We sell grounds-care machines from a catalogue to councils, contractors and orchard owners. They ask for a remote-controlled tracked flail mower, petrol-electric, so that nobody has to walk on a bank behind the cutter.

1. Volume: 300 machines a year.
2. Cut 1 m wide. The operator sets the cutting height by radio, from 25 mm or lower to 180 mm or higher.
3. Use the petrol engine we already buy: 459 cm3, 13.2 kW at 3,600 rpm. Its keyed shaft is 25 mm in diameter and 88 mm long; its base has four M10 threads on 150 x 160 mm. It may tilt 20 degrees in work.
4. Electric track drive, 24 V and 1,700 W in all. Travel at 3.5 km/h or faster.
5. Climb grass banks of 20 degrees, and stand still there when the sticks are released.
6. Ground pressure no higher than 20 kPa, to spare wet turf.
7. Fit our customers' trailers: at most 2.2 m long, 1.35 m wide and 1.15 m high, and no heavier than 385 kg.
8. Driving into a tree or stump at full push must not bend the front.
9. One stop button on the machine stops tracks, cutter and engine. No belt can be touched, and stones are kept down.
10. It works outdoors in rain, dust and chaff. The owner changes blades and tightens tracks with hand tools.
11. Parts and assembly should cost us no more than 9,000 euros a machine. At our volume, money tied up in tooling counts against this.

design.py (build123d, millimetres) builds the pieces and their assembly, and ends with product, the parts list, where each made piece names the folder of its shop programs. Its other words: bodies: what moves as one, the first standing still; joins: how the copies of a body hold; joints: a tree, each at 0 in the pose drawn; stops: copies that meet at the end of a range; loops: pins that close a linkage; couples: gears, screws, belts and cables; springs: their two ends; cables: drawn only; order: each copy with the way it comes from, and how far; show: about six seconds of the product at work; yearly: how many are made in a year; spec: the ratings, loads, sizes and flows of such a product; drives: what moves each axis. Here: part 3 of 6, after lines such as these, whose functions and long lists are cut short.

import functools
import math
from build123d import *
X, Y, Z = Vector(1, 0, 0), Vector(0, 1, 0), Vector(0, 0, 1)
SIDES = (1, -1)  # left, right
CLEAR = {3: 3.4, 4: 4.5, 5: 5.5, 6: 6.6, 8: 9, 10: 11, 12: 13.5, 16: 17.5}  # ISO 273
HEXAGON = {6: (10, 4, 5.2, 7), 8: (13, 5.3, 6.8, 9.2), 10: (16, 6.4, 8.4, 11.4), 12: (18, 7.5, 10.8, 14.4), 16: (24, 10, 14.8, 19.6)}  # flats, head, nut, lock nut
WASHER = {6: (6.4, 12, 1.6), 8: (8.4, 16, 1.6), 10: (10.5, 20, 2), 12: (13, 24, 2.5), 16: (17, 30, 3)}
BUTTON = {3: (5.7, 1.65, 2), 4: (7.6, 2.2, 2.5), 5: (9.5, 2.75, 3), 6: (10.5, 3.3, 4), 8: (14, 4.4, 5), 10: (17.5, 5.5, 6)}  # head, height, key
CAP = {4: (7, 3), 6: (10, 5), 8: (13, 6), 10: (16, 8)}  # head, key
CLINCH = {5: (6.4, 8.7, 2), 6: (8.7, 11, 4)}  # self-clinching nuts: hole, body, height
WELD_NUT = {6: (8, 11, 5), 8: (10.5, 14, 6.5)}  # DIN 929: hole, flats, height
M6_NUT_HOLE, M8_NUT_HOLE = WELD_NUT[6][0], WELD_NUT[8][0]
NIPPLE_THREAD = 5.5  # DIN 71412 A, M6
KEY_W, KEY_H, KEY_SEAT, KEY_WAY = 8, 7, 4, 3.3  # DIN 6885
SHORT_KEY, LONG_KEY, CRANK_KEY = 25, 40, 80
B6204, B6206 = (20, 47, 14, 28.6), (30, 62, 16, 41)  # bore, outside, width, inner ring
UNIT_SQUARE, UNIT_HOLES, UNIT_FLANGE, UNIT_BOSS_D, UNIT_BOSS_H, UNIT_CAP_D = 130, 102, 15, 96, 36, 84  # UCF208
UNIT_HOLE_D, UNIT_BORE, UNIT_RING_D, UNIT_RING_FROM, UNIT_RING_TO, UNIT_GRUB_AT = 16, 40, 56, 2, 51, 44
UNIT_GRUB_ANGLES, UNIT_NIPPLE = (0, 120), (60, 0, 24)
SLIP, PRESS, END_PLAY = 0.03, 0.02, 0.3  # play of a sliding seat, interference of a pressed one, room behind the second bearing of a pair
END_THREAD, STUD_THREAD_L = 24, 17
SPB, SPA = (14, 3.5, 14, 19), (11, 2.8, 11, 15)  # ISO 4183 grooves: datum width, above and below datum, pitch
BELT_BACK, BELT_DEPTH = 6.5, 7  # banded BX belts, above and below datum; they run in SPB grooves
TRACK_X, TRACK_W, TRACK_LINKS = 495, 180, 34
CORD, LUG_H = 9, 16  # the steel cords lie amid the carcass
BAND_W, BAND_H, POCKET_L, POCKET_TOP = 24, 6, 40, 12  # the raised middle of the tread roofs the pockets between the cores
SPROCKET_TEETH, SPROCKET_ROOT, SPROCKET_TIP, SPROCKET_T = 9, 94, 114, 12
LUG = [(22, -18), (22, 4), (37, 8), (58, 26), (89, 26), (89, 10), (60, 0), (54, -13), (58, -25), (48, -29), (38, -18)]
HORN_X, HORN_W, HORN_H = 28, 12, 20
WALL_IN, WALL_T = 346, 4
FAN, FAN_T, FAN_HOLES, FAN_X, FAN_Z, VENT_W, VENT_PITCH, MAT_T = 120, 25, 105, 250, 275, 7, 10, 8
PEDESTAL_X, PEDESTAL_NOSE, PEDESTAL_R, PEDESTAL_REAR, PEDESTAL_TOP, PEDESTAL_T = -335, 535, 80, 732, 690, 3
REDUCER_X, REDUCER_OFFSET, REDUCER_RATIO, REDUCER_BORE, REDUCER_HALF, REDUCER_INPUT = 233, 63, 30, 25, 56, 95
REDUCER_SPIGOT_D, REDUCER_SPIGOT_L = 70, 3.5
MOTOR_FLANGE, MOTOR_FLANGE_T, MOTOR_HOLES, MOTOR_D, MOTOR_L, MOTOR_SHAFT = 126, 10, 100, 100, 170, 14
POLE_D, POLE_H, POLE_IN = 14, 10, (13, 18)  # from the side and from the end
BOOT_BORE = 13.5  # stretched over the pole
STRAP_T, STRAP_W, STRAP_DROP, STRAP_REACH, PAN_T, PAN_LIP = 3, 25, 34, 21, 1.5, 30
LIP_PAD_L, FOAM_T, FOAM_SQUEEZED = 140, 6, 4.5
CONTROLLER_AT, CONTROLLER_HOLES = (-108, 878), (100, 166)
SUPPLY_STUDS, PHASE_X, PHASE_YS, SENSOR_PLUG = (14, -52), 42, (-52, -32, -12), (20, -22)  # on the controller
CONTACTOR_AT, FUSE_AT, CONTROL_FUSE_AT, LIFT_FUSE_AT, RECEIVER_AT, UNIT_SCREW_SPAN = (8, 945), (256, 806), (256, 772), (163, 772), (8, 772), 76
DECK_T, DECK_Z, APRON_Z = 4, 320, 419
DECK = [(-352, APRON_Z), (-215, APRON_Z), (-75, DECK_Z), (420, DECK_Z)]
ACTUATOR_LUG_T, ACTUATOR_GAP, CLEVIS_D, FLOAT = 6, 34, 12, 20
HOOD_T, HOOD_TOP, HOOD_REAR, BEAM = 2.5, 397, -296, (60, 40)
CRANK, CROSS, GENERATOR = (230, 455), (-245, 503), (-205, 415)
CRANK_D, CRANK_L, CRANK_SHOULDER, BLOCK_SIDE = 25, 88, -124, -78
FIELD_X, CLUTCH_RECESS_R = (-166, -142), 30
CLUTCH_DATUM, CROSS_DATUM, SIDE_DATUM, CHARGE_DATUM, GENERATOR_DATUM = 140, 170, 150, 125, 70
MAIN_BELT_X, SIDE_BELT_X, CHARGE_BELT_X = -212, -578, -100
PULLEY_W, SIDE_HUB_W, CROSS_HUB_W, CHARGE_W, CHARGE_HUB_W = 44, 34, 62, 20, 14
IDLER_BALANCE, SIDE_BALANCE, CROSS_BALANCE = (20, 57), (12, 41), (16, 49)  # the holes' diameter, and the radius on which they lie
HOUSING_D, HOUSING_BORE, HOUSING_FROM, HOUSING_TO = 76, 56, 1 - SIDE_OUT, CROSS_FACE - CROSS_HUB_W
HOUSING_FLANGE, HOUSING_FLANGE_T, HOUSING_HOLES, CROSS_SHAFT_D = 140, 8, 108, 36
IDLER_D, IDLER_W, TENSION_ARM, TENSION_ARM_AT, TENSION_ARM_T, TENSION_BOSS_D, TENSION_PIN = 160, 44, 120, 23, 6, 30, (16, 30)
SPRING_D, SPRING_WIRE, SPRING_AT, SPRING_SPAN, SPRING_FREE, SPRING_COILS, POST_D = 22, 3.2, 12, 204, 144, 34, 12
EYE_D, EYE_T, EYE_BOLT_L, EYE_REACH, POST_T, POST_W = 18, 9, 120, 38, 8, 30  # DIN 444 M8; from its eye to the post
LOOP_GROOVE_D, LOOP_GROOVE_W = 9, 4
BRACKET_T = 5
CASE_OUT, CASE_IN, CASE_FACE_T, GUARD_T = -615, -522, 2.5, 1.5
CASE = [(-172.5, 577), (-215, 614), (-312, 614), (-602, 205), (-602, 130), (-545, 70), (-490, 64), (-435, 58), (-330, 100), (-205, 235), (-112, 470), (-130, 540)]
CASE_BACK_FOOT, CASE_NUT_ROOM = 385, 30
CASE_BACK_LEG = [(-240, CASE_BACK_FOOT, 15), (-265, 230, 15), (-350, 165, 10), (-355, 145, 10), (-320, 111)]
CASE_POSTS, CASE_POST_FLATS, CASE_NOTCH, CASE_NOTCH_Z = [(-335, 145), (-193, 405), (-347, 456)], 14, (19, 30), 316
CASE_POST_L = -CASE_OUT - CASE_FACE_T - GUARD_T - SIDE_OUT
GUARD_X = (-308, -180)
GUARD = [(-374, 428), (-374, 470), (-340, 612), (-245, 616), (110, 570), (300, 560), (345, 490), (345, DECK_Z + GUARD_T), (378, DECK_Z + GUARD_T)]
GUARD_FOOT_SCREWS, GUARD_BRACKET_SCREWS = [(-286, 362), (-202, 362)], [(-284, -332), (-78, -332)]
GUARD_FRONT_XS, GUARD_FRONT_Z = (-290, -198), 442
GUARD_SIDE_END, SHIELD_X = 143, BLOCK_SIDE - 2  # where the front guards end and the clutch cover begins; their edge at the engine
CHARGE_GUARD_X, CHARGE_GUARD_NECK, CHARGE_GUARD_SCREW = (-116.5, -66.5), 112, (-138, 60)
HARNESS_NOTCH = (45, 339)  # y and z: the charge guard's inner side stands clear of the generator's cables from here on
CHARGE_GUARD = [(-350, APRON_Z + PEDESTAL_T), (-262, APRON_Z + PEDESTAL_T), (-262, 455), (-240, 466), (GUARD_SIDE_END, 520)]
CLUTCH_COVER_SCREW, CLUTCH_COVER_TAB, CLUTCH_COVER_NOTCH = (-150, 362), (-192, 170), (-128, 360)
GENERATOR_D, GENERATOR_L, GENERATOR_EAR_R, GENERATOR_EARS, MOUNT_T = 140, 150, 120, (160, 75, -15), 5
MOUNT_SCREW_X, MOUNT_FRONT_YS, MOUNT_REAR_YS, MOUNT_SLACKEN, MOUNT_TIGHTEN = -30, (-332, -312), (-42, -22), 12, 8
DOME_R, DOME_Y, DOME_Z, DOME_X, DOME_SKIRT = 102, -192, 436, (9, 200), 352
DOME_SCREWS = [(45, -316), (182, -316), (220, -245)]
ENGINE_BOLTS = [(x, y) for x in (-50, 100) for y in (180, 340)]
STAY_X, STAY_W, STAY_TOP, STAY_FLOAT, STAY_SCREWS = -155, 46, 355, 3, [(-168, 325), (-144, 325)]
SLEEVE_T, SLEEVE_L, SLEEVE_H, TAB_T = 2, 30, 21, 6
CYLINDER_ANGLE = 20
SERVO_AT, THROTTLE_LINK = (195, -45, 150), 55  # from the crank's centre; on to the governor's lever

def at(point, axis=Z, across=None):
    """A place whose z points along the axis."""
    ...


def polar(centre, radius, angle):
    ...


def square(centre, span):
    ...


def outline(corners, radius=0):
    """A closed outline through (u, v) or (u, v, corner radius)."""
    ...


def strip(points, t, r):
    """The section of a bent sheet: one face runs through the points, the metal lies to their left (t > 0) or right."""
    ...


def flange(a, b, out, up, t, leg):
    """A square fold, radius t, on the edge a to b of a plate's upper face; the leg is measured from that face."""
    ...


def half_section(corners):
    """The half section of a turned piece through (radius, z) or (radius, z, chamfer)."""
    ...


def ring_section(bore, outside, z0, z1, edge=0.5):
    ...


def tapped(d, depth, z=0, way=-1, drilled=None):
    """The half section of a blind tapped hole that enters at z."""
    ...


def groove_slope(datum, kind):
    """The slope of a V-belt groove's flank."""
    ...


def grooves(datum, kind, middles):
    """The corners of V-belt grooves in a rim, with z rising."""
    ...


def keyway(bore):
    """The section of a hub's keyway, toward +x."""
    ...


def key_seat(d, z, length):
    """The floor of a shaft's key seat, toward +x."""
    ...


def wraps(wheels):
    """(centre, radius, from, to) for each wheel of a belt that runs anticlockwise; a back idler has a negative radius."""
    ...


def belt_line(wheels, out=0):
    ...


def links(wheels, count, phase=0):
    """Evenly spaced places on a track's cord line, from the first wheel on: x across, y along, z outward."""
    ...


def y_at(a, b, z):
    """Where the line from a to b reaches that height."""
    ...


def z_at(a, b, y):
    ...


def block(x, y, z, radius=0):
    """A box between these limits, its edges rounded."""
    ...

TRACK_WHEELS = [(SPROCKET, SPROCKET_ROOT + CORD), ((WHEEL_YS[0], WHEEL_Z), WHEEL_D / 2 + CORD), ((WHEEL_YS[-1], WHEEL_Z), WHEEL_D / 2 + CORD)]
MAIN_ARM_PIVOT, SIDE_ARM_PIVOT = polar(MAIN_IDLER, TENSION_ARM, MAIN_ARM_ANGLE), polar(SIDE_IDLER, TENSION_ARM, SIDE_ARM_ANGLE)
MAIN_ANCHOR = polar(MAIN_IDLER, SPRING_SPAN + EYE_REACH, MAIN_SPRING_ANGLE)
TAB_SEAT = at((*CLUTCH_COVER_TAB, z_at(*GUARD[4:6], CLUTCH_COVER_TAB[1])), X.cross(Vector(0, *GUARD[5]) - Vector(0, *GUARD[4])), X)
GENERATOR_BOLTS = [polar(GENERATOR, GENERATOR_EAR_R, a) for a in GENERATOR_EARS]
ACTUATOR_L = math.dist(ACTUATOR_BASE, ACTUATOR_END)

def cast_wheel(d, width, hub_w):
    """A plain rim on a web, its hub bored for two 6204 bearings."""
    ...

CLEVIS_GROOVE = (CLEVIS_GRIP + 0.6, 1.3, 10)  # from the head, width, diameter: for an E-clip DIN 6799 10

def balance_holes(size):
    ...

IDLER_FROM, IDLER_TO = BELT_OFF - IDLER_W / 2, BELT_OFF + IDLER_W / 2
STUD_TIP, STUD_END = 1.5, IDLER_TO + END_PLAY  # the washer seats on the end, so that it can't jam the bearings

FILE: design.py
def make_idler_stud():  # the spring's loop hangs in the groove of its tail
    arm, seat, tail, root = TENSION_ARM_AT + TENSION_ARM_T, (B6204[0] - SLIP) / 2, POST_D / 2, LOOP_GROOVE_D / 2
    near, far = SPRING_AT - LOOP_GROOVE_W / 2, SPRING_AT + LOOP_GROOVE_W / 2
    with BuildPart() as part:
        revolve(half_section([(0, STUD_TIP), (tail, STUD_TIP, 1), (tail, near), (root, near), (root, far), (tail, far), (tail, arm), (13, arm), (13, IDLER_FROM),
                              (seat, IDLER_FROM), (seat, STUD_END, 0.3), (0, STUD_END)]))
        revolve(tapped(8, STUD_THREAD_L, STUD_END), mode=Mode.SUBTRACT)
    return part.part


def make_idler_pulley():  # it runs on the belt's back, so it is larger than the smaller pulley
    with BuildPart() as part:
        add(cast_wheel(IDLER_D, IDLER_W, IDLER_W))
        with balance_holes(IDLER_BALANCE):
            Hole(IDLER_BALANCE[0] / 2)
    return part.part


def make_spring_post():
    with BuildPart() as part:
        with BuildSketch():
            add(outline([(-SPRING_AT, -POST_W / 2), (SPRING_AT, -POST_W / 2, 8), (SPRING_AT, POST_W / 2, 8), (-SPRING_AT, POST_W / 2)]))
            Circle(CLEAR[8] / 2, mode=Mode.SUBTRACT)
        extrude(amount=POST_T)
    return part.part


def make_eye_bolt():  # its nuts set the belt's tension, and let the spring go slack for a belt change
    with BuildPart() as part:
        Cylinder(4, EYE_BOLT_L, align=UP)
        with BuildSketch(Plane.YZ):
            Circle(EYE_D / 2)
        extrude(amount=EYE_T / 2, both=True)
        with Locations(at((0, 0, 0), X)):
            Cylinder(4, 2 * EYE_T, mode=Mode.SUBTRACT)
    return part.part


SPRING_L = SPRING_SPAN - (POST_D + EYE_D) / 2


def make_tension_spring():
    with BuildPart() as part:
        with BuildSketch():
            Circle(SPRING_D / 2)
            Circle(SPRING_D / 2 - SPRING_WIRE, mode=Mode.SUBTRACT)
        extrude(amount=SPRING_L)
    return part.part


def make_tension_bracket():
    y, z = MAIN_ANCHOR
    with BuildPart() as part:
        with BuildSketch(Plane.YZ):
            add(outline([(35, DECK_Z), (185, DECK_Z), (y - 5, z - 40, 20), (y + 24, z - 14, 8), (y + 10, z + 26, 8), (y - 20, z + 15, 20), (62, 405, 30)]))
            with Locations(MAIN_ARM_PIVOT):
                Circle(12.3 / 2, mode=Mode.SUBTRACT)
        extrude(amount=-BRACKET_T)
    return part.part


def make_clutch_stay():  # it slides in under the clutch once the generator's belt is on
    face = CRANK[0] - BRACKET_T / 2
    with BuildPart() as part:
        with BuildSketch(Plane.YZ.offset(STAY_X)):
            add(strip([(STAY_SCREWS[0][1] + 15, DECK_Z), (face, DECK_Z), (face, STAY_TOP)], -BRACKET_T, 8))
        extrude(amount=STAY_W / 2, both=True)
        with Locations(*((*p, DECK_Z) for p in STAY_SCREWS)):
            Cylinder(CLEAR[8] / 2, 4 * BRACKET_T, mode=Mode.SUBTRACT)
    return part.part


def make_stay_sleeve():
    half = BRACKET_T / 2
    with BuildPart() as part:
        add(block((-SLEEVE_L / 2, SLEEVE_L / 2), (-half - SLEEVE_T, half + SLEEVE_T), (SLEEVE_T - SLEEVE_H, SLEEVE_T)))
        Box(SLEEVE_L, BRACKET_T, SLEEVE_H, align=DOWN, mode=Mode.SUBTRACT)
    return part.part


def make_generator_mount():
    t, (y, z) = MOUNT_T, GENERATOR
    feet = [(min(ys) - MOUNT_SLACKEN - 10, max(ys) + MOUNT_TIGHTEN + 10, level + 2 * t, ys) for ys, level in ((MOUNT_FRONT_YS, APRON_Z), (MOUNT_REAR_YS, DECK_Z))]
    (a0, a1, za, _), (b0, b1, zb, _) = feet
    with BuildPart() as part:
        with BuildSketch(Plane.YZ):
            add(outline([(a0, za), (a1, za), (a1, za + 6), (y, za + 6), (y, z - 20), (y + 70, z - 32), (b0, zb + 8), (b0, zb), (b1, zb), (b1, zb + 20, 10), (y + 136, z - 12, 20),
                         (y + 98, z + 40, 40), (y + 38, z + 142, 16), (y - 50, z + 96, 60), (a0, za + 36, 16)]))
            with Locations(GENERATOR):
                Circle(GENERATOR_D / 2 + 0.5, mode=Mode.SUBTRACT)
            with Locations(*GENERATOR_BOLTS):
                Circle(CLEAR[10] / 2, mode=Mode.SUBTRACT)
        extrude(amount=-t)
        for y0, y1, level, ys in feet:
            add(flange((-t, y0, level), (-t, y1, level), -Z, -X, t, 42))
            with BuildSketch(Plane.XY.offset(level)):  # slots for the belt's tension
                with Locations((MOUNT_SCREW_X, (y0 + y1) / 2)):
                    SlotCenterToCenter(max(ys) - min(ys) + MOUNT_SLACKEN + MOUNT_TIGHTEN, CLEAR[8], rotation=90)
            extrude(amount=-2 * t, mode=Mode.SUBTRACT)
    return part.part


def dome_line():
    return (DOME_Y - DOME_R, DOME_Z + DOME_R), (DOME_Y + DOME_R, DOME_Z + DOME_R), (DOME_Y + DOME_R, DOME_SKIRT)


def make_generator_cover():
    (front, top), (rear, _), (_, low) = dome_line()
    t, foot = GUARD_T, APRON_Z + GUARD_T
    with BuildPart() as part:
        with BuildSketch(Plane.YZ.offset(DOME_X[0])):
            add(outline([(front - 36, foot), (front, foot, t), (front, top, DOME_R), (rear, top, DOME_R), (rear, low), (rear - t, low),
                         (rear - t, top - t, DOME_R - t), (front + t, top - t, DOME_R - t), (front + t, APRON_Z, 2 * t), (front - 36, APRON_Z)]))
        extrude(amount=DOME_X[1] - DOME_X[0])
        with Locations(*((x, y, APRON_Z) for x, y in DOME_SCREWS[:2])):
            Cylinder(CLEAR[8] / 2, 10, mode=Mode.SUBTRACT)
    return part.part


def make_generator_cover_end():
    (front, top), (rear, _), (_, low) = dome_line()
    t, level, heel = GUARD_T, APRON_Z + 2 * GUARD_T, -225
    with BuildPart() as part:
        with BuildSketch(Plane.YZ.offset(DOME_X[1])):
            add(outline([(front, level), (front, top, DOME_R), (rear, top, DOME_R), (rear, low - 14), (heel + 16, level + 1), (heel, level + 1), (heel, level)]))
        extrude(amount=t)
        add(flange((DOME_X[1] + t, front, level), (DOME_X[1] + t, heel, level), -Z, X, t, 32))
        with Locations((*DOME_SCREWS[2], APRON_Z)):
            Cylinder(CLEAR[8] / 2, 10, mode=Mode.SUBTRACT)
    return part.part


def make_belt_guard():
    with BuildPart() as part:
        with BuildSketch(Plane.YZ.offset(GUARD_X[0])):
            add(strip(GUARD, -GUARD_T, 2))
        extrude(amount=GUARD_X[1] - GUARD_X[0])
        with Locations(*((x, y, DECK_Z) for x, y in GUARD_FOOT_SCREWS)):
            Cylinder(CLEAR[8] / 2, 10, mode=Mode.SUBTRACT)
        with Locations(*(at((x, GUARD[0][0], GUARD_FRONT_Z), Y) for x in GUARD_FRONT_XS)):
            Cylinder(CLEAR[6] / 2, 10, mode=Mode.SUBTRACT)
        with Locations(TAB_SEAT):
            Cylinder(M6_NUT_HOLE / 2, 10, mode=Mode.SUBTRACT)
    return part.part


def guard_side(corners):
    """What lies under the guard's top within these corners."""
    with BuildSketch(Plane.YZ) as sketch:
        add(outline([*((*p, 2 + GUARD_T) for p in GUARD[1:7]), (GUARD[7][0], DECK_Z), (GUARD[0][0], DECK_Z)]))
        add(outline(corners), mode=Mode.INTERSECT)
    return sketch.sketch


def make_guard_inner_side():
    t, end, low, x = GUARD_T, GUARD_SIDE_END + 0.5, 338, GUARD_X[1]
    with BuildPart() as part:
        extrude(guard_side([(-200, 640), (-200, 384), (-128, 384), (-62, low), (end, low), (end, 640)]), amount=t, dir=X)
        with BuildSketch(Plane.YZ):
            with Locations(CROSS):
                Circle(CROSS_DATUM / 2 + 10)
            with Locations(*((y, 538 - y / 8) for y in range(-105, 96, 25))):
                SlotOverall(46, 6, rotation=-55)
        extrude(amount=t, mode=Mode.SUBTRACT)
        add(flange((t, end, low), (t, end, z_at(*GUARD[4:6], end) - 2), Y, X, t, SHIELD_X - x - t))  # closes the front of the clutch
        add(block((CHARGE_GUARD_X[0] - x, -x), (end, end + 10), (DECK_Z, CHARGE_GUARD[-1][1] + 3)), mode=Mode.SUBTRACT)
    return part.part


def make_guard_outer_side():
    with BuildPart() as part:
        extrude(guard_side([(-200, 640), (-200, 425), (-62, 330), (360, 330), (360, 640)]), amount=-GUARD_T, dir=X)
    return part.part


def make_charge_guard():  # over the generator's belt
    x0, x1 = CHARGE_GUARD_X
    with BuildPart() as part:
        with BuildSketch(Plane.YZ.offset(x0)):
            add(strip(CHARGE_GUARD, GUARD_T, 2))
        extrude(amount=x1 - x0)
        add(block((SHIELD_X, 0), (CHARGE_GUARD_NECK, CRANK[0]), (DECK_Z, 640)), mode=Mode.SUBTRACT)
        with Locations((*GUARD_BRACKET_SCREWS[1], CHARGE_GUARD[0][1])):
            Cylinder(CLEAR[8] / 2, 10, mode=Mode.SUBTRACT)
    return part.part


def charge_side(end):
    """What lies under the charge guard and in the deck's well, as far back as y = end."""
    (_, foot), knee, *top, last = CHARGE_GUARD
    front, floor, low = HOOD_REAR + 4, 358, DECK_Z + 11
    return Plane.YZ * outline([(front, floor, 5), (front, foot), (*knee, 2 + GUARD_T), *((*p, 2) for p in top), (end, z_at(top[-1], last, end)), (end, low, 3),
                               (DECK[2][0], low, 10), (-118, floor, 10)])


def make_charge_inner_side():  # its slot drops over the generator's nose
    y, z = GENERATOR
    with BuildPart() as part:
        extrude(charge_side(CHARGE_GUARD_NECK), amount=-GUARD_T, dir=X)
        with BuildSketch(Plane.YZ):
            add(outline([(y - 36, DECK_Z), (y + 30, DECK_Z), (y + 30, z + 32, 20), (y - 36, z + 32, 20)]))
            add(outline([(HARNESS_NOTCH[0] - 20, DECK_Z), (CRANK[0], DECK_Z), (CRANK[0], HARNESS_NOTCH[1]), (*HARNESS_NOTCH, 10)]))
        extrude(amount=-GUARD_T, mode=Mode.SUBTRACT)
    return part.part


def make_charge_outer_side():
    t, (x, y), level = GUARD_T, CHARGE_GUARD_SCREW, DECK_Z + 2 * GUARD_T
    with BuildPart() as part:
        extrude(charge_side(GUARD_SIDE_END), amount=t, dir=X)
        add(block((0, t), (y - 20, y + 20), (level, level + 20)))
        add(flange((0, y - 20, level), (0, y + 20, level), -Z, -X, t, 32))
        with Locations((x - CHARGE_GUARD_X[0], y, DECK_Z)):
            Cylinder(CLEAR[6] / 2, 10, mode=Mode.SUBTRACT)
    return part.part


def make_clutch_cover():  # between the belt guard and the engine; its tab lies on the guard
    (x, y), (notch_x, notch_z), edge = CLUTCH_COVER_TAB, CLUTCH_COVER_NOTCH, GUARD_X[1] + 2
    with BuildPart() as part:
        with BuildSketch(Plane.YZ.offset(SHIELD_X)):
            add(strip([(GUARD_SIDE_END, z_at(*GUARD[4:6], GUARD_SIDE_END)), *GUARD[5:7], *((p[0], DECK_Z) for p in GUARD[7:])], GUARD_T, 2))
        extrude(amount=edge - SHIELD_X)
        with BuildSketch(Plane(TAB_SEAT)):
            add(outline([(edge - x, -15), (edge - x, 15), (-12, 15, 5), (-12, -15, 5)]))
            Circle(CLEAR[6] / 2, mode=Mode.SUBTRACT)
        extrude(amount=GUARD_T)
        add(block((notch_x, 0), (CRANK[0], GUARD[-1][0]), (DECK_Z, notch_z)), mode=Mode.SUBTRACT)  # the cables leave here
        with Locations((*CLUTCH_COVER_SCREW, DECK_Z)):
            Cylinder(CLEAR[6] / 2, 10, mode=Mode.SUBTRACT)
    return part.part


def make_guard_bracket():
    t, face = PEDESTAL_T, GUARD[0][0] + GUARD_T
    edge = face + 2 * t
    with BuildPart() as part:
        with BuildSketch(Plane.XY.offset(APRON_Z)):
            add(outline([(GUARD_X[0] + 3, edge), (GUARD_X[1] - 3, edge), (GUARD_X[1] - 3, edge + 6), (GUARD_X[1] + 15, -350), (-60, -350, 14), (-60, -314, 14), (GUARD_X[0] + 3, -314, 3)]))
            with Locations(*GUARD_BRACKET_SCREWS):
                Circle(CLEAR[8] / 2, mode=Mode.SUBTRACT)
        extrude(amount=t)
        add(flange((GUARD_X[0] + 3, edge, APRON_Z + t), (GUARD_X[1] - 3, edge, APRON_Z + t), -Y, Z, t, 34))
        with Locations(*(at((x, face, GUARD_FRONT_Z), Y) for x in GUARD_FRONT_XS)):
            Cylinder(M6_NUT_HOLE / 2, 10, mode=Mode.SUBTRACT)
    return part.part


def make_case_face():
    with BuildPart() as part:
        with BuildSketch(Plane.YZ):
            add(outline(CASE, 2 + GUARD_T))
            with Locations(*CASE_POSTS):
                Circle(CLEAR[8] / 2, mode=Mode.SUBTRACT)
        extrude(amount=CASE_FACE_T)
    return part.part


def make_case_back():  # shuts the case where it stands out past the side plate; the posts clamp it there
    with BuildPart() as part:
        with BuildSketch(Plane.YZ):
            add(outline([*CASE[1:3], (y_at(*CASE[2:4], CASE_BACK_FOOT), CASE_BACK_FOOT), *CASE_BACK_LEG, *CASE[9:]], 2 + GUARD_T))
            for places, d in (([CROSS], HOUSING_D + 2), (square(CROSS, HOUSING_HOLES), CASE_NUT_ROOM), (CASE_POSTS, CLEAR[8])):
                with Locations(*places):
                    Circle(d / 2, mode=Mode.SUBTRACT)
        extrude(amount=-GUARD_T)
    return part.part


def make_case_front():
    with BuildPart() as part:
        with BuildSketch(Plane.YZ):
            add(strip(CASE[:7], GUARD_T, 2))
        extrude(amount=CASE_IN - CASE_OUT - CASE_FACE_T)
        edge, down = (CASE_IN - CASE_OUT - CASE_FACE_T, y_at(*CASE[2:4], CASE_NOTCH_Z), CASE_NOTCH_Z), Vector(0, *CASE[3]) - Vector(0, *CASE[2])
        with Locations(at(edge, X.cross(down), X)):  # the tensioner's spring passes
            Box(2 * CASE_NOTCH[0], CASE_NOTCH[1], 10, mode=Mode.SUBTRACT)
    return part.part


def make_case_rear():
    with BuildPart() as part:
        with BuildSketch(Plane.YZ):
            add(strip(CASE[6:] + CASE[:1], GUARD_T, 2))
        extrude(amount=CASE_IN - CASE_OUT - CASE_FACE_T)
    return part.part


def make_case_post():
    with BuildPart() as part:
        extrude(hexagon(CASE_POST_FLATS), amount=CASE_POST_L)
        revolve(tapped(8, STUD_THREAD_L, 0, 1), mode=Mode.SUBTRACT)
        revolve(tapped(8, STUD_THREAD_L, CASE_POST_L), mode=Mode.SUBTRACT)
    return part.part


# ---------------------------------------------------------------- standard parts

UP = (Align.CENTER, Align.CENTER, Align.MIN)
DOWN = (Align.CENTER, Align.CENTER, Align.MAX)


def shank(d, length):
    return half_section([(0, -length), (d / 2, -length, min(0.6, 0.12 * d)), (d / 2, 0), (0, 0)])


def hexagon(flats, z=0):
    with BuildSketch(Plane.XY.offset(z)) as sketch:
        RegularPolygon(flats / 2, 6, major_radius=False)
    return sketch.sketch

@functools.cache
def make_hex_bolt(d, length):
    flats, height = HEXAGON[d][:2]
    with BuildPart() as part:
        extrude(hexagon(flats), amount=height)
        revolve(half_section([(0, 0), (0.6 * flats, 0), (0.6 * flats, height - 0.08 * flats), (0.48 * flats, height), (0, height)]), mode=Mode.INTERSECT)
        revolve(shank(d, length))
    return part.part


@functools.cache
def make_button_screw(d, length):
    head, height, key = BUTTON[d]
    with BuildPart() as part:
        revolve(half_section([(0, 0), (head / 2, 0), (head / 2, 0.15 * height), (0.45 * head, 0.4 * height), (0.38 * head, 0.75 * height), (0.62 * key, height), (0, height)]))
        revolve(shank(d, length))
        extrude(hexagon(key, height), amount=-0.6 * height, mode=Mode.SUBTRACT)
    return part.part


@functools.cache
def make_cap_screw(d, length):
    head, key = CAP[d]
    with BuildPart() as part:
        revolve(half_section([(0, 0), (head / 2, 0), (head / 2, d, 0.1 * d), (0, d)]))
        revolve(shank(d, length))
        extrude(hexagon(key, d), amount=-0.55 * d, mode=Mode.SUBTRACT)
    return part.part


@functools.cache
def make_grub_screw():
    with BuildPart() as part:
        revolve(shank(8, 8))
        extrude(hexagon(4), amount=-3, mode=Mode.SUBTRACT)
    return part.part


def make_weld_stud(length):
    with BuildPart() as part:
        revolve(shank(12, length))
    return part.part


@functools.cache
def make_nut(d, locking=True):
    flats, _, height, tall = HEXAGON[d]
    with BuildPart() as part:
        extrude(hexagon(flats), amount=height)
        if locking:
            revolve(half_section([(0, height), (0.47 * flats, height), (0.4 * flats, tall), (0, tall)]))
        Cylinder(d / 2, tall, align=UP, mode=Mode.SUBTRACT)
    return part.part


@functools.cache
def make_ring(bore, outside, height):
    """A washer, a plain bush or a bearing ring, standing on z = 0."""
    with BuildPart() as part:
        Cylinder(outside / 2, height, align=UP)
        Cylinder(bore / 2, height, align=UP, mode=Mode.SUBTRACT)
    return part.part


def make_washer(d):
    return make_ring(*WASHER[d])


def make_inner_ring(bearing):
    return make_ring(bearing[0], bearing[3], bearing[2])


def make_outer_ring(bearing):
    return make_ring(bearing[3] + 0.2, bearing[1], bearing[2])


def ball_race(bearing, play=0):
    r, z = bearing[3] / 2, bearing[2] / 2
    return half_section([(r - 1, z - 3 - play), (r + 5 + play, z - 3 - play), (r + 5 + play, z + 3 + play), (r - 1, z + 3 + play)])


def make_cross_inner_ring():
    with BuildPart() as part:
        add(make_inner_ring(B6206))
        revolve(ball_race(B6206))
    return part.part


def make_cross_outer_ring():
    with BuildPart() as part:
        add(make_outer_ring(B6206))
        revolve(ball_race(B6206, 0.05), mode=Mode.SUBTRACT)
    return part.part


@functools.cache
def make_clinch_nut(d):
    hole, body, height = CLINCH[d]
    with BuildPart() as part:
        revolve(half_section([(d / 2, -0.9), (hole / 2, -0.9), (hole / 2, 0), (body / 2, 0), (body / 2, height), (d / 2, height)]))
    return part.part


@functools.cache
def make_weld_nut(d):
    hole, flats, height = WELD_NUT[d]
    with BuildPart() as part:
        extrude(hexagon(flats), amount=height)
        Cylinder(hole / 2 - 0.05, 0.8, align=DOWN)
        Cylinder(d / 2, 2 * height, mode=Mode.SUBTRACT)
    return part.part


def make_grease_nipple():
    with BuildPart() as part:
        extrude(hexagon(7), amount=3)
        revolve(shank(6, NIPPLE_THREAD))
        revolve(half_section([(0, 3), (2.4, 3), (2.4, 6), (3.25, 7.5), (2, 10.5), (0, 10.5)]))
    return part.part


@functools.cache
def make_panel_nut(d):
    with BuildPart() as part:
        extrude(hexagon(d + 5), amount=5)
        Cylinder(d / 2, 5, align=UP, mode=Mode.SUBTRACT)
    return part.part


@functools.cache
def make_key(length):
    """Lies as in a shaft of diameter zero: toward +x, along z."""
    with BuildPart() as part:
        extrude(key_seat(0, 0, length), amount=KEY_H)
    return part.part


def make_e_clip():
    with BuildPart() as part:
        with BuildSketch():
            Circle(10)
            Circle(CLEVIS_GROOVE[2] / 2, mode=Mode.SUBTRACT)
            add(outline([(0, -4.3), (11, -4.3), (11, 4.3), (0, 4.3)]), mode=Mode.SUBTRACT)
        extrude(amount=1.2)
    return part.part


def make_shoulder_screw():  # ISO 7379
    d, length = TENSION_PIN
    with BuildPart() as part:
        revolve(half_section([(0, -20), (6, -20, 0.6), (6, 0), (d / 2 - 0.02, 0), (d / 2 - 0.02, length), (12, length), (12, length + 11, 1), (0, length + 11)]))
        extrude(hexagon(8, length + 11), amount=-6, mode=Mode.SUBTRACT)
    return part.part


def make_bearing_housing():
    with BuildPart() as part:
        with BuildSketch():
            RectangleRounded(UNIT_SQUARE, UNIT_SQUARE, 14)
            with GridLocations(UNIT_HOLES, UNIT_HOLES, 2, 2):
                Circle(UNIT_HOLE_D / 2, mode=Mode.SUBTRACT)
        extrude(amount=UNIT_FLANGE)
        revolve(half_section([(0, UNIT_FLANGE), (UNIT_BOSS_D / 2 + 6, UNIT_FLANGE), (UNIT_BOSS_D / 2, UNIT_BOSS_H, 2), (0, UNIT_BOSS_H)]))
        with Locations(at(UNIT_NIPPLE, X)):  # boss for the grease nipple
            Cylinder(7, 14, align=DOWN)
            Cylinder(3, 8, align=DOWN, mode=Mode.SUBTRACT)
        Cylinder(UNIT_RING_D / 2 + 0.05, UNIT_BOSS_H, align=UP, mode=Mode.SUBTRACT)
        with Locations((0, 0, UNIT_BOSS_H)):
            Cylinder(UNIT_CAP_D / 2, 5, align=DOWN, mode=Mode.SUBTRACT)
    return part.part


def make_bearing_insert():
    with BuildPart() as part:
        revolve(ring_section(UNIT_BORE, UNIT_RING_D, UNIT_RING_FROM, UNIT_RING_TO))
        with Locations(*(Rot(0, 0, a) * at((0, 0, UNIT_GRUB_AT), X) for a in UNIT_GRUB_ANGLES)):
            Cylinder(4, UNIT_RING_D, align=UP, mode=Mode.SUBTRACT)
    return part.part


def make_bearing_cap():
    r = UNIT_CAP_D / 2
    with BuildPart() as part:
        revolve(half_section([(0, 20.5), (r - 4, 20.5), (r - 1.5, 18), (r - 1.5, -5), (r, -5), (r, 22, 3), (0, 22)]))
    return part.part


# ---------------------------------------------------------------- tracks and belts

def make_rubber_track():
    with BuildPart() as part:
        extrude(Plane.YZ * Face(belt_line(TRACK_WHEELS, CORD)), amount=TRACK_W / 2, both=True)
        extrude(Plane.YZ * Face(belt_line(TRACK_WHEELS, CORD + BAND_H)), amount=BAND_W / 2, both=True)
        lugs = [Solid.extrude(Pos(0, 0, 2) * outline([(s * u, -v) for u, v in LUG]), Z * (CORD + LUG_H)) for s in SIDES]
        ribs = [Solid.extrude(Pos(0, 0, 2) * outline([(s * 66, 12), (s * 88, 16), (s * 88, 21), (s * 66, 17)]), Z * (CORD + 3)) for s in SIDES]
        add([place * shape for place in links(TRACK_WHEELS, TRACK_LINKS, 0.5) for shape in lugs + ribs])
        extrude(Plane.YZ * Face(belt_line(TRACK_WHEELS, CORD + LUG_H)), amount=TRACK_W, both=True, mode=Mode.INTERSECT)
        extrude(Plane.YZ * Face(belt_line(TRACK_WHEELS, -CORD)), amount=TRACK_W, both=True, mode=Mode.SUBTRACT)
        horn = Plane.YZ * outline([(-17, -4), (-8, -CORD - HORN_H), (8, -CORD - HORN_H), (17, -4)])  # guide horns of the steel cores
        horns = [Solid.extrude(Pos(s * HORN_X - HORN_W / 2, 0, 0) * horn, X * HORN_W) for s in SIDES]
        add([place * shape for place in links(TRACK_WHEELS, TRACK_LINKS, 0.5) for shape in horns])
        with Locations(*links(TRACK_WHEELS, TRACK_LINKS)):  # pockets for the sprocket's teeth
            with Locations((0, 0, POCKET_TOP)):
                Box(SPROCKET_T + 4, POCKET_L, POCKET_TOP + 2 * CORD + 1, align=DOWN, mode=Mode.SUBTRACT)
    return part.part


def v_belt(wheels, kind, ribs, depth):
    """A V-belt about x = 0, with the flanks that it has on its largest pulley; two ribs are banded together."""
    slope, corners = groove_slope(2 * max(r for _, r in wheels), kind), []
    back, top = (BELT_BACK, kind[1] + 0.5) if ribs > 1 else (kind[1], kind[1])
    for k in range(ribs):
        x = (k - (ribs - 1) / 2) * kind[3]
        corners += [(x + s * (kind[0] / 2 + h * slope), h) for s, h in ((-1, top), (-1, -depth), (1, -depth), (1, top))]
    if ribs > 1:
        corners += [(corners[-1][0], back), (corners[0][0], back)]
    arcs, runs = wraps(wheels), []
    for (c, r, a0, a1), (c2, r2, b0, _) in zip(arcs, arcs[1:] + arcs[:1]):
        start, end = (Plane((0, *polar(c, r, a)), x_dir=X, z_dir=(0, *polar((0, 0), 1, a + 90))) * outline(corners) for a in (a0, a1))
        runs.append(Solid.revolve(start, abs(a1 - a0), Axis((0, *c), X * math.copysign(1, r))))
        runs.append(Solid.extrude(end, Vector(0, *polar(c2, r2, b0)) - Vector(0, *polar(c, r, a1))))
    with BuildPart() as part:
        add(runs)
    return part.part


# ---------------------------------------------------------------- engine, about its crank's centre

CYLINDER = Plane((5, 0, 0), x_dir=X, z_dir=(0, *polar((0, 0), 1, 180 - CYLINDER_ANGLE)))
ENGINE_FOOT, OIL_FILLER = DECK_Z - CRANK[1], (95, -102, -112)
ENGINE_EARTH, EARTH_THREAD = (-52, 134, 0), 18


def crank_line(play=0):
    """Radius and x of the crankshaft within the engine: journals, webs and flywheel."""
    journal, line = 17.5 + play, [(17.5 + play, CRANK_SHOULDER)]
    for r, start, end in ((60, -35, -12), (60, 22, 45), (92, 140, 162)):
        line += [(journal, start - 10 * play), (r + 10 * play, start - 10 * play), (r + 10 * play, end + 10 * play), (journal, end + 10 * play)]
    return [*line, (journal, 185 + play), (0, 185 + play)]


def make_engine_block():
    with BuildPart() as part:
        with BuildSketch(Plane.YZ.offset(BLOCK_SIDE)):
            add(outline([(-112, -118, 20), (112, -118, 20), (128, 20, 70), (70, 112, 50), (-112, 104, 30)]))
        extrude(amount=188)
        add(block((-72, 110), (-70, 130), (ENGINE_FOOT, ENGINE_FOOT + 22)))
        with BuildSketch(CYLINDER):
            RectangleRounded(92, 104, 20)
        extrude(amount=298)
        for s in range(130, 270, 14):  # cooling fins
            with BuildSketch(CYLINDER.offset(s)):
                RectangleRounded(126, 132, 14)
            extrude(amount=4)
        with BuildSketch(CYLINDER.offset(272)):
            RectangleRounded(118, 130, 22)
        extrude(amount=26)
        with Locations(at((-25, 150, 20), X)):  # starter motor and its solenoid
            Cylinder(36, 135, align=UP)
            with Locations((52, 0, 50)):
                Cylinder(20, 85, align=UP)
        with Locations((-30, -190, 100)):  # exhaust port
            Cylinder(20, 86, align=UP)
        add(block((50, 100), (-185, -140), (75, 125), 6))  # carburettor
        with Locations(CYLINDER.location * at((36, 0, 256), (0, -1, 0.25))):  # spark plug and its cap
            Cylinder(6, 84, align=UP)
            with Locations((0, 0, 78)):
                Cylinder(10, 26, align=UP)
        with Locations(at(ENGINE_EARTH, Y)):  # boss for the earth strap
            Cylinder(11, 30, align=DOWN)
            Cylinder(4, EARTH_THREAD, align=DOWN, mode=Mode.SUBTRACT)
        with Locations((-50, 40, 100), (70, 40, 100)):  # tank posts
            Cylinder(12, 58, align=UP)
        with Locations(at((CRANK_SHOULDER + 2, 0, 0), X)):  # boss of the output bearing
            Cylinder(38, BLOCK_SIDE - CRANK_SHOULDER, align=UP)
        revolve(Plane.XY * outline([(x, r) for r, x in [(0, CRANK_SHOULDER), *crank_line(0.1)]]), Axis.X, mode=Mode.SUBTRACT)
        with Locations(*((x, y - CRANK[0], ENGINE_FOOT) for x, y in ENGINE_BOLTS)):
            Cylinder(5, 22, align=UP, mode=Mode.SUBTRACT)
        with Locations(at(OIL_FILLER, (1, -1, 0))):  # oil filler neck
            Cylinder(11, 42, align=UP)
    return part.part


def make_oil_cap():
    with BuildPart() as part:
        revolve(half_section([(0, 0), (20, 0, 2), (20, 16, 4), (0, 16)]))
    return part.part


def make_valve_cover():
    with BuildPart() as part:
        with BuildSketch(CYLINDER.offset(298)):
            RectangleRounded(122, 134, 24)
        extrude(amount=6)
        with BuildSketch(CYLINDER.offset(304)):
            RectangleRounded(112, 128, 20)
        extrude(amount=42, taper=5)
        fillet(part.faces().sort_by(Axis(CYLINDER.origin, CYLINDER.z_dir))[-1].edges(), 7)
        with Locations(*(CYLINDER.location * Pos(s * 57, 0, 304) for s in SIDES)):
            Cylinder(7, 16, align=UP)
    return part.part


def make_muffler():
    x, y, z = (-172, 4), (-318, -100), (186, 346)
    middle = sum(x) / 2
    with BuildPart() as part:
        add(block(x, y, z, 20))
        add(block((middle, x[1] + 20), (y[0] + 8, y[1] - 8), (z[0] + 8, z[1] - 12), 16))  # the shield's stepped side
        with Locations(*((middle + 14 * k, y[0], z[1]) for k in range(-3, 5))):  # louvres in the heat shield
            Box(6, 52, 56, mode=Mode.SUBTRACT)
        with Locations(*((x[1] - 10, y[0] + 52 + 15 * k, z[1]) for k in range(9))):
            Box(32, 6, 22, mode=Mode.SUBTRACT)
        with Locations(*((middle + 13 * k, y[0], z[0] + 26) for k in range(-2, 2))):
            Box(5, 10, 18, mode=Mode.SUBTRACT)
        with Locations(*((middle + s * d, y[0], z[0] + 62) for s in SIDES for d in (36, 50))):
            Box(5, 10, 62, mode=Mode.SUBTRACT)
        with Locations(at((middle - 6, y[0], z[0] + 88), -Y)):  # outlet
            Cylinder(20, 8)
            Cylinder(13, 40, mode=Mode.SUBTRACT)
        with Locations((middle, y[0] + 62, z[1]), (middle, y[1] - 48, z[1])):  # the shield's screws
            Cylinder(15, 10, mode=Mode.SUBTRACT)
            with Locations((0, 0, -5)):
                Cylinder(6, 5, align=UP)
    return part.part


def make_air_cleaner():
    with BuildPart() as part:
        add(block((76, 222), (-292, -100), (228, 340), 22))
        add(block((96, 240), (-282, -108), (180, 326), 18))
        add(block((80, 222), (-288, -104), (165, 260), 16))
        add(block((100, 222), (-286, -195), (62, 220), 14))
        add(block((100, 200), (-215, -135), (80, 180), 8) & block((100, 210), (-215, -135), (70, 190)))
        add(block((100, 238), (-278, -200), (62, 220), 14))
        add(block((106, 186), (-298, -284), (212, 240), 3))  # lid catch
        with BuildSketch(Plane.XY.offset(224)):  # the lid's rim
            add(outline([(76, -292), (243, -292), (243, -100), (76, -100)], 18))
        extrude(amount=6)
        with Locations(*((112 + 24 * k, -128, 340) for k in range(4))):  # air inlets
            Box(9, 44, 12, mode=Mode.SUBTRACT)
        with Locations((240, -195, 268), (240, -195, 214)):
            Box(5, 96, 7)
        for y, z in ((-232, 128), (-214, 104)):  # choke and fuel tap
            with Locations((238, y, z)):
                Box(8, 40, 9, mode=Mode.SUBTRACT)
                Box(20, 6, 4)
            add(block((246, 260), (y - 4, y + 4), (z - 7, z + 7), 2))
    return part.part


def make_fan_shroud():
    with BuildPart() as part:
        with Locations(at((110, 0, 0), X)):
            Cylinder(128, 104, align=UP)
        fillet(part.edges().sort_by(Axis.X)[-1], 16)
        add(block((110, 205), (-130, -20), (-40, 128)))
        add(block((150, 215), (SERVO_AT[1] - 36, SERVO_AT[1] + 36), (100, SERVO_AT[2] - 12)))  # pad for the throttle servo
        with Locations(Pos(*SERVO_AT) * Pos(0, THROTTLE_LINK, 0)):  # post for the throttle lever
            add(block((-2, 14), (-8, 8), (-35, 7)))
            with Locations(at((4, 0, 0), X)):
                Cylinder(3.05, 10, align=UP, mode=Mode.SUBTRACT)
        revolve(Plane.XY * outline([(214, 0), (214, 110), (222, 110), (226, 104), (262, 92, 10), (270, 66, 10), (270, 0)]), Axis.X)  # recoil starter
        with Locations(*(Rot(12 * k, 0, 0) * Pos(248, 100, 0) for k in range(30))):
            Box(38, 28, 9, mode=Mode.SUBTRACT)
        with Locations(at((244, 70, 84), (0, 0.64, 0.77), X)):  # its handle
            Cylinder(8, 40)
            with Locations((0, 0, 26)):
                Box(20, 76, 16)
        with Locations(*((SERVO_AT[0] - 10, SERVO_AT[1] + s * 28, SERVO_AT[2] - 12) for s in SIDES)):
            Cylinder(2, 12, align=DOWN, mode=Mode.SUBTRACT)
        revolve(Plane.XY * outline([(110, 0), (110, 20), (125, 20), (125, 104), (190, 104), (190, 0)]), Axis.X, mode=Mode.SUBTRACT)  # room for the flywheel
        with Locations(at(OIL_FILLER, (1, -1, 0))):
            Cylinder(12, 84, mode=Mode.SUBTRACT)
    return part.part


TANK_CAP = (-25, 140, 307)


def make_fuel_tank():
    with BuildPart() as part:
        add(block((-132, 142), (-38, 240), (158, 315), 34))
        with BuildSketch(Plane.XY.offset(226)):
            with Locations((5, 101)):
                RectangleRounded(288, 292, 40)
        extrude(amount=5)
        with Locations(TANK_CAP):
            Cone(58, 68, 8, align=UP, mode=Mode.SUBTRACT)
    return part.part


def make_fuel_cap():
    with BuildPart() as part:
        revolve(half_section([(0, 0), (26, 0), (26, 6), (40, 6), (38, 30, 5), (0, 30)]))
        with PolarLocations(43, 8):
            Cylinder(7, 60, mode=Mode.SUBTRACT)
    return part.part


CRANK_END = CRANK_SHOULDER - CRANK_L - 1  # the clutch's hub ends here, a little past the shaft
CRANK_KEY_AT = CRANK_SHOULDER - CRANK_KEY / 2 - 2


def make_crankshaft():  # the stock keyed end, 25 x 88
    with BuildPart() as part:
        revolve(half_section([(0, CRANK_END + 1), ((CRANK_D - SLIP) / 2, CRANK_END + 1, 1), ((CRANK_D - SLIP) / 2, CRANK_SHOULDER), *crank_line()]))
        revolve(tapped(10, END_THREAD, CRANK_END + 1, 1), mode=Mode.SUBTRACT)
        extrude(key_seat(CRANK_D, CRANK_KEY_AT, CRANK_KEY), amount=KEY_H, mode=Mode.SUBTRACT)
    return part.part


def make_clutch_rotor():  # hub, armature and pulley
    r, face, rim, start = CLUTCH_DATUM / 2 + SPB[1], MAIN_BELT_X - PULLEY_W / 2, MAIN_BELT_X + PULLEY_W / 2, CRANK_SHOULDER - CHARGE_HUB_W
    with BuildPart() as part:
        revolve(half_section([(CRANK_D / 2, CRANK_END), (CLUTCH_RECESS_R, CRANK_END), (CLUTCH_RECESS_R, face), (r, face, 1), *grooves(CLUTCH_DATUM, SPB, [MAIN_BELT_X + s * SPB[3] / 2 for s in (-1, 1)]),
                              (r, rim, 1), (40, rim), (40, rim + 6), (72, rim + 6), (72, FIELD_X[0] - 1), (28, FIELD_X[0] - 1),
                              (28, FIELD_X[0] - 0.1), (22, FIELD_X[0] - 0.1), (22, FIELD_X[1] + 0.1), (28, FIELD_X[1] + 0.1), (28, start), (CRANK_D / 2, start)]))
        extrude(keyway(CRANK_D), amount=CRANK_END, mode=Mode.SUBTRACT)
    return part.part


def make_clutch_field():  # its own bearing holds it on the hub
    top, half = STAY_TOP + SLEEVE_T - CRANK[1], BRACKET_T / 2 + SLEEVE_T
    with BuildPart() as part:
        with BuildSketch(Plane.YZ.offset(FIELD_X[0])):
            Circle(70)
            Circle(22.1, mode=Mode.SUBTRACT)
        extrude(amount=FIELD_X[1] - FIELD_X[0])
        with BuildSketch(Plane.YZ.offset(STAY_X)):  # the forked tab
            add(outline([(-20, -60), (-16, top - SLEEVE_H + 2, 4), (-half, top - SLEEVE_H + 2, 2), (-half, top + STAY_FLOAT), (half, top + STAY_FLOAT), (half, top - SLEEVE_H + 2, 2),
                         (16, top - SLEEVE_H + 2, 4), (20, -60)]))
        extrude(amount=TAB_T / 2, both=True)
    return part.part


def make_throttle_servo():
    with BuildPart() as part:
        add(block((-30, 14), (-20, 20), (-12, 10), 2))
        add(block((-20, 0), (-34, 34), (-12, -8)))
        with Locations(*((-10, s * 28, -10) for s in SIDES)):
            Cylinder(CLEAR[4] / 2, 10, mode=Mode.SUBTRACT)
        with Locations(at((4, 0, 0), X)):
            Cylinder(3.05, 10, align=UP, mode=Mode.SUBTRACT)
    return part.part


def make_lever():  # the servo's horn, and the engine's throttle lever
    with BuildPart() as part:
        with Locations(at((4.5, 0, 0), X)):
            Cylinder(3, 14, align=UP)
        with BuildSketch(Plane.YZ.offset(17)):
            SlotCenterPoint((0, 12), (0, 24), 10)
        extrude(amount=3)
    return part.part


def make_generator_stator():
    with BuildPart() as part:
        revolve(Plane.XY * outline([(-84, 0), (-84, 24), (-58, 26), (-34, 66), (-MOUNT_T - 10, GENERATOR_D / 2), (GENERATOR_L, GENERATOR_D / 2, 12), (GENERATOR_L, 0)]), Axis.X)
        with BuildSketch(Plane.YZ.offset(-MOUNT_T)):
            for a in GENERATOR_EARS:
                SlotCenterPoint(polar((0, 0), GENERATOR_EAR_R - 30, a), polar((0, 0), GENERATOR_EAR_R, a), 24)
                with Locations(polar((0, 0), GENERATOR_EAR_R, a)):
                    Circle(5, mode=Mode.SUBTRACT)
        extrude(amount=-14)
        with Locations(*(Rot(20 * k, 0, 0) * Pos(GENERATOR_L - 32, GENERATOR_D / 2, 0) for k in range(18))):
            Box(32, 10, 8, mode=Mode.SUBTRACT)
        with Locations(at((-84, 0, 0), X)):
            Cylinder(8.55, 200, align=UP, mode=Mode.SUBTRACT)
        with Locations(at((8, 0, 0), X)):
            Cylinder(46, 80, align=UP, mode=Mode.SUBTRACT)
    return part.part


def make_generator_rotor():
    r = GENERATOR_DATUM / 2 + SPA[1]
    z0, z1 = CHARGE_BELT_X - CHARGE_W / 2, CHARGE_BELT_X + CHARGE_W / 2
    with BuildPart() as part:
        revolve(half_section([(0, z0), (r, z0, 1), *grooves(GENERATOR_DATUM, SPA, [CHARGE_BELT_X]), (r, z1, 1), (8.5, z1), (8.5, 9), (45.5, 9), (45.5, 87), (8.5, 87), (8.5, 115), (0, 115)]))
    return part.part


# ---------------------------------------------------------------- track drives and lift

@functools.cache
def make_left_reducer():
    """Size 063 worm reducer about its output axis; its flange, toward +x, is ordered with the tapped holes of a 208 bearing housing, and its spigot centres it in the wall."""
    reach, spigot = WALL_IN - REDUCER_X, REDUCER_SPIGOT_D / 2
    with BuildPart() as part:
        with BuildSketch(Plane.YZ):
            add(outline([(-72, -72), (102, -72), (102, 72), (-72, 72)], 14))
        extrude(amount=REDUCER_HALF - 4, both=True)
        with Locations(*((s * (REDUCER_HALF - 4), REDUCER_OFFSET + 12, z) for s in SIDES for z in range(-48, 49, 16))):  # cooling ribs
            Box(12, 44, 8, mode=Mode.SUBTRACT)
        with Locations(at((0, 0, 0), X)):
            Cylinder(46, reach, align=UP)
        revolve(Plane.XY * outline([(0, 0), (0, spigot), (reach + REDUCER_SPIGOT_L - 1, spigot), (reach + REDUCER_SPIGOT_L, spigot - 1), (reach + REDUCER_SPIGOT_L, 0)]), Axis.X)
        with BuildSketch(Plane.YZ.offset(reach)):
            RectangleRounded(140, 140, 16)
            with GridLocations(UNIT_HOLES, UNIT_HOLES, 2, 2):
                Circle(6, mode=Mode.SUBTRACT)
        extrude(amount=-15)
        with Locations((0, REDUCER_OFFSET, 0)):
            Cylinder(36, REDUCER_INPUT, align=UP)
        with BuildSketch(Plane((0, REDUCER_OFFSET, REDUCER_INPUT))):
            RectangleRounded(MOTOR_FLANGE, MOTOR_FLANGE, 12)
            with GridLocations(MOTOR_HOLES, MOTOR_HOLES, 2, 2):
                Circle(4, mode=Mode.SUBTRACT)
        extrude(amount=-12)
        with Locations(at((0, 0, 0), X)):
            Cylinder(20.05, 2 * REDUCER_HALF, mode=Mode.SUBTRACT)
            Cylinder(51, 26, mode=Mode.SUBTRACT)
            with Locations((0, 0, REDUCER_HALF - 3)):
                Cylinder(26, reach, align=UP, mode=Mode.SUBTRACT)
        with Locations((0, REDUCER_OFFSET, -56)):
            Cylinder(12.55, REDUCER_INPUT + 56, align=UP, mode=Mode.SUBTRACT)
    return part.part


def make_right_reducer():
    with BuildPart() as part:
        add(make_left_reducer())
        mirror(about=Plane.YZ, mode=Mode.REPLACE)
    return part.part


def make_worm_wheel():
    h = REDUCER_HALF
    with BuildPart() as part:
        revolve(half_section([(REDUCER_BORE / 2, -h), (20, -h), (20, -12.5), (50, -12.5), (50, 12.5), (20, 12.5), (20, h), (REDUCER_BORE / 2, h)]))
        extrude(keyway(REDUCER_BORE), amount=h, both=True, mode=Mode.SUBTRACT)
    return part.part


def motor_shaft(z, play=0):
    with BuildSketch(Plane.XY.offset(z)) as sketch:
        Circle(MOTOR_SHAFT / 2 + play)
        with Locations((MOTOR_SHAFT / 2, 0)):
            Rectangle(4 + 2 * play, 5 + 2 * play)
    return sketch.sketch


def make_worm():
    with BuildPart() as part:
        Cylinder(12.5, REDUCER_INPUT + 55.5, align=DOWN)
        extrude(motor_shaft(0, 0.02), amount=-32, mode=Mode.SUBTRACT)
    return part.part


def make_track_motor():
    """Stator and case, with the brake and the encoder on top."""
    with BuildPart() as part:
        with BuildSketch():
            RectangleRounded(MOTOR_FLANGE, MOTOR_FLANGE, 12)
            with GridLocations(MOTOR_HOLES, MOTOR_HOLES, 2, 2):
                Circle(CLEAR[8] / 2, mode=Mode.SUBTRACT)
        extrude(amount=MOTOR_FLANGE_T)
        revolve(half_section([(0, 0), (MOTOR_D / 2, 0), (MOTOR_D / 2, MOTOR_L, 3), (44, MOTOR_L), (44, MOTOR_L + 40, 2), (30, MOTOR_L + 40), (30, MOTOR_L + 58, 3), (0, MOTOR_L + 58)]))
        with Locations((0, 0, 85)):
            with PolarLocations(MOTOR_D / 2, 20, start_angle=9):
                Box(7, 6, 120, mode=Mode.SUBTRACT)
        add(block((-30, 30), (-68, -36), (148, 168), 3))  # terminal box
        revolve(half_section([(0, 0), (8.55, 0), (8.55, 29), (29.5, 29), (29.5, 141), (8.55, 141), (8.55, MOTOR_L + 36), (0, MOTOR_L + 36)]), mode=Mode.SUBTRACT)
    return part.part


def make_motor_rotor():
    with BuildPart() as part:
        revolve(half_section([(0, 0), (8.5, 0), (8.5, 29.5), (29, 29.5), (29, 140.5), (8.5, 140.5), (8.5, MOTOR_L + 35), (0, MOTOR_L + 35)]))
        extrude(motor_shaft(0), amount=-30)
    return part.part


def actuator_eye():
    with BuildSketch(Plane.YZ) as sketch:
        Circle(14)
        with Locations((0, 15)):
            Rectangle(24, 30)
        Circle(CLEVIS_D / 2 + 0.03, mode=Mode.SUBTRACT)
    return sketch.sketch


def make_actuator_body():
    with BuildPart() as part:
        extrude(actuator_eye(), amount=ACTUATOR_GAP / 2 - 0.5, both=True)
        add(block((-30, 92), (-32, 32), (28, 78), 8))
        with Locations((0, 0, 76)):
            Cylinder(23, ACTUATOR_L - 136, align=UP)
            with Locations((58, 0, 0)):
                Cylinder(30, 115, align=UP)
        with Locations((0, 0, 78)):
            Cylinder(15.05, ACTUATOR_L, align=UP, mode=Mode.SUBTRACT)
    return part.part


def make_actuator_rod():
    with BuildPart() as part:
        extrude(actuator_eye(), amount=ACTUATOR_GAP / 2 - 0.5, both=True)
        with Locations((0, 0, 24)):
            Cylinder(15, ACTUATOR_L - 102, align=UP)
    return part.part


# ---------------------------------------------------------------- electrics

def poles(size):
    """The feet of a battery's poles, the rear one first."""
    return [(size[0] / 2 - POLE_IN[0], s * (size[1] / 2 - POLE_IN[1]), size[2]) for s in SIDES]


def make_battery(size):
    w, length, h = size
    with BuildPart() as part:
        Box(w, length, h, align=UP)
        fillet(part.edges(), 3)
        with Locations(*poles(size)):
            Cylinder(POLE_D / 2, POLE_H, align=UP)
    return part.part


def make_terminal_boot():  # the lead leaves through its neck
    r = BOOT_BORE / 2
    with BuildPart() as part:
        revolve(half_section([(r, 0), (r + 4, 0), (r + 4, POLE_H + 4), (7.5, 24), (5.5, 24), (5.5, POLE_H), (r, POLE_H)]))
    return part.part


def make_fan():  # it blows toward z = 0
    with BuildPart() as part:
        with BuildSketch():
            RectangleRounded(FAN, FAN, 6)
            Circle(FAN / 2 - 2, mode=Mode.SUBTRACT)
            with GridLocations(FAN_HOLES, FAN_HOLES, 2, 2):
                Circle(2, mode=Mode.SUBTRACT)
        extrude(amount=FAN_T)
        Cylinder(22, FAN_T - 1, align=UP)
        with PolarLocations(0, 2, start_angle=45, angular_range=180):  # struts
            Box(FAN - 2, 5, 3, align=UP)
        with Locations(*(Rot(0, 0, 360 * k / 7) * Pos(37, 0, 14) * Rot(35, 0, 0) for k in range(7))):  # blades
            Box(36, 24, 1.6)
    return part.part


def make_lip_pad():  # foam takes up the battery's tolerance
    with BuildPart() as part:
        with BuildSketch():
            Rectangle(LIP_PAD_L, STRAP_W)
        extrude(amount=-FOAM_T)
    return part.part


def make_strap_lining(reach):
    half, end = reach - STRAP_REACH + FOAM_SQUEEZED, 2 * STRAP_T + 1 - STRAP_DROP
    with BuildPart() as part:
        with BuildSketch(Plane.XZ):
            add(outline([(-half, end), (-half, 0, STRAP_T), (half, 0, STRAP_T), (half, end), (half - FOAM_T, end), (half - FOAM_T, -FOAM_T), (FOAM_T - half, -FOAM_T), (FOAM_T - half, end)]))
        extrude(amount=STRAP_W / 2, both=True)
    return part.part


def foot_plate(width):
    with BuildSketch() as sketch:
        RectangleRounded(UNIT_SCREW_SPAN + 14, width, 5)
        with GridLocations(UNIT_SCREW_SPAN, 0, 2, 1):
            Circle(CLEAR[5] / 2, mode=Mode.SUBTRACT)
    return sketch.sketch


def make_motor_controller():
    w, length = CONTROLLER_HOLES
    with BuildPart() as part:
        with BuildSketch():
            RectangleRounded(w + 16, length + 16, 5)
            with GridLocations(w, length, 2, 2):
                Circle(CLEAR[5] / 2, mode=Mode.SUBTRACT)
        extrude(amount=3)
        add(block((-w / 2 - 6, w / 2 + 6), (10 - length / 2, length / 2 - 10), (3, 46)))
        with Locations(*((x, 36, 46) for x in range(-48, 49, 12))):
            Box(3, 70, 12, align=UP)
        with Locations(*((s * SUPPLY_STUDS[0], SUPPLY_STUDS[1], 46) for s in SIDES)):  # plus and minus
            Box(22, 22, 10, align=UP)
        with Locations(*((s * PHASE_X, y, 46) for s in SIDES for y in PHASE_YS)):  # three phases for each motor
            Box(16, 16, 10, align=UP)
    return part.part


def make_contactor():
    with BuildPart() as part:
        extrude(foot_plate(30), amount=3)
        Cylinder(27, 58, align=UP)
        with Locations((-14, 0, 58), (14, 0, 58)):
            Cylinder(5, 10, align=UP)
    return part.part


def make_fuse_holder():
    with BuildPart() as part:
        extrude(foot_plate(28), amount=3)
        add(block((-30, 30), (-14, 14), (0, 26), 3))
        with Locations((-20, 0, 26), (20, 0, 26)):
            Cylinder(5, 8, align=UP)
    return part.part


def make_receiver():
    with BuildPart() as part:
        extrude(foot_plate(24), amount=3)
        add(block((-28, 28), (-17, 17), (0, 18), 2))
    return part.part


def barrel(length):
    return [(0, -length), (11, -length, 1), (11, 0)]


def make_stop_button():
    with BuildPart() as part:
        revolve(half_section([*barrel(40), (15, 0), (15, 10), (11, 10), (11, 16), (21, 16), (21, 24), (16, 31), (0, 33)]))
    return part.part
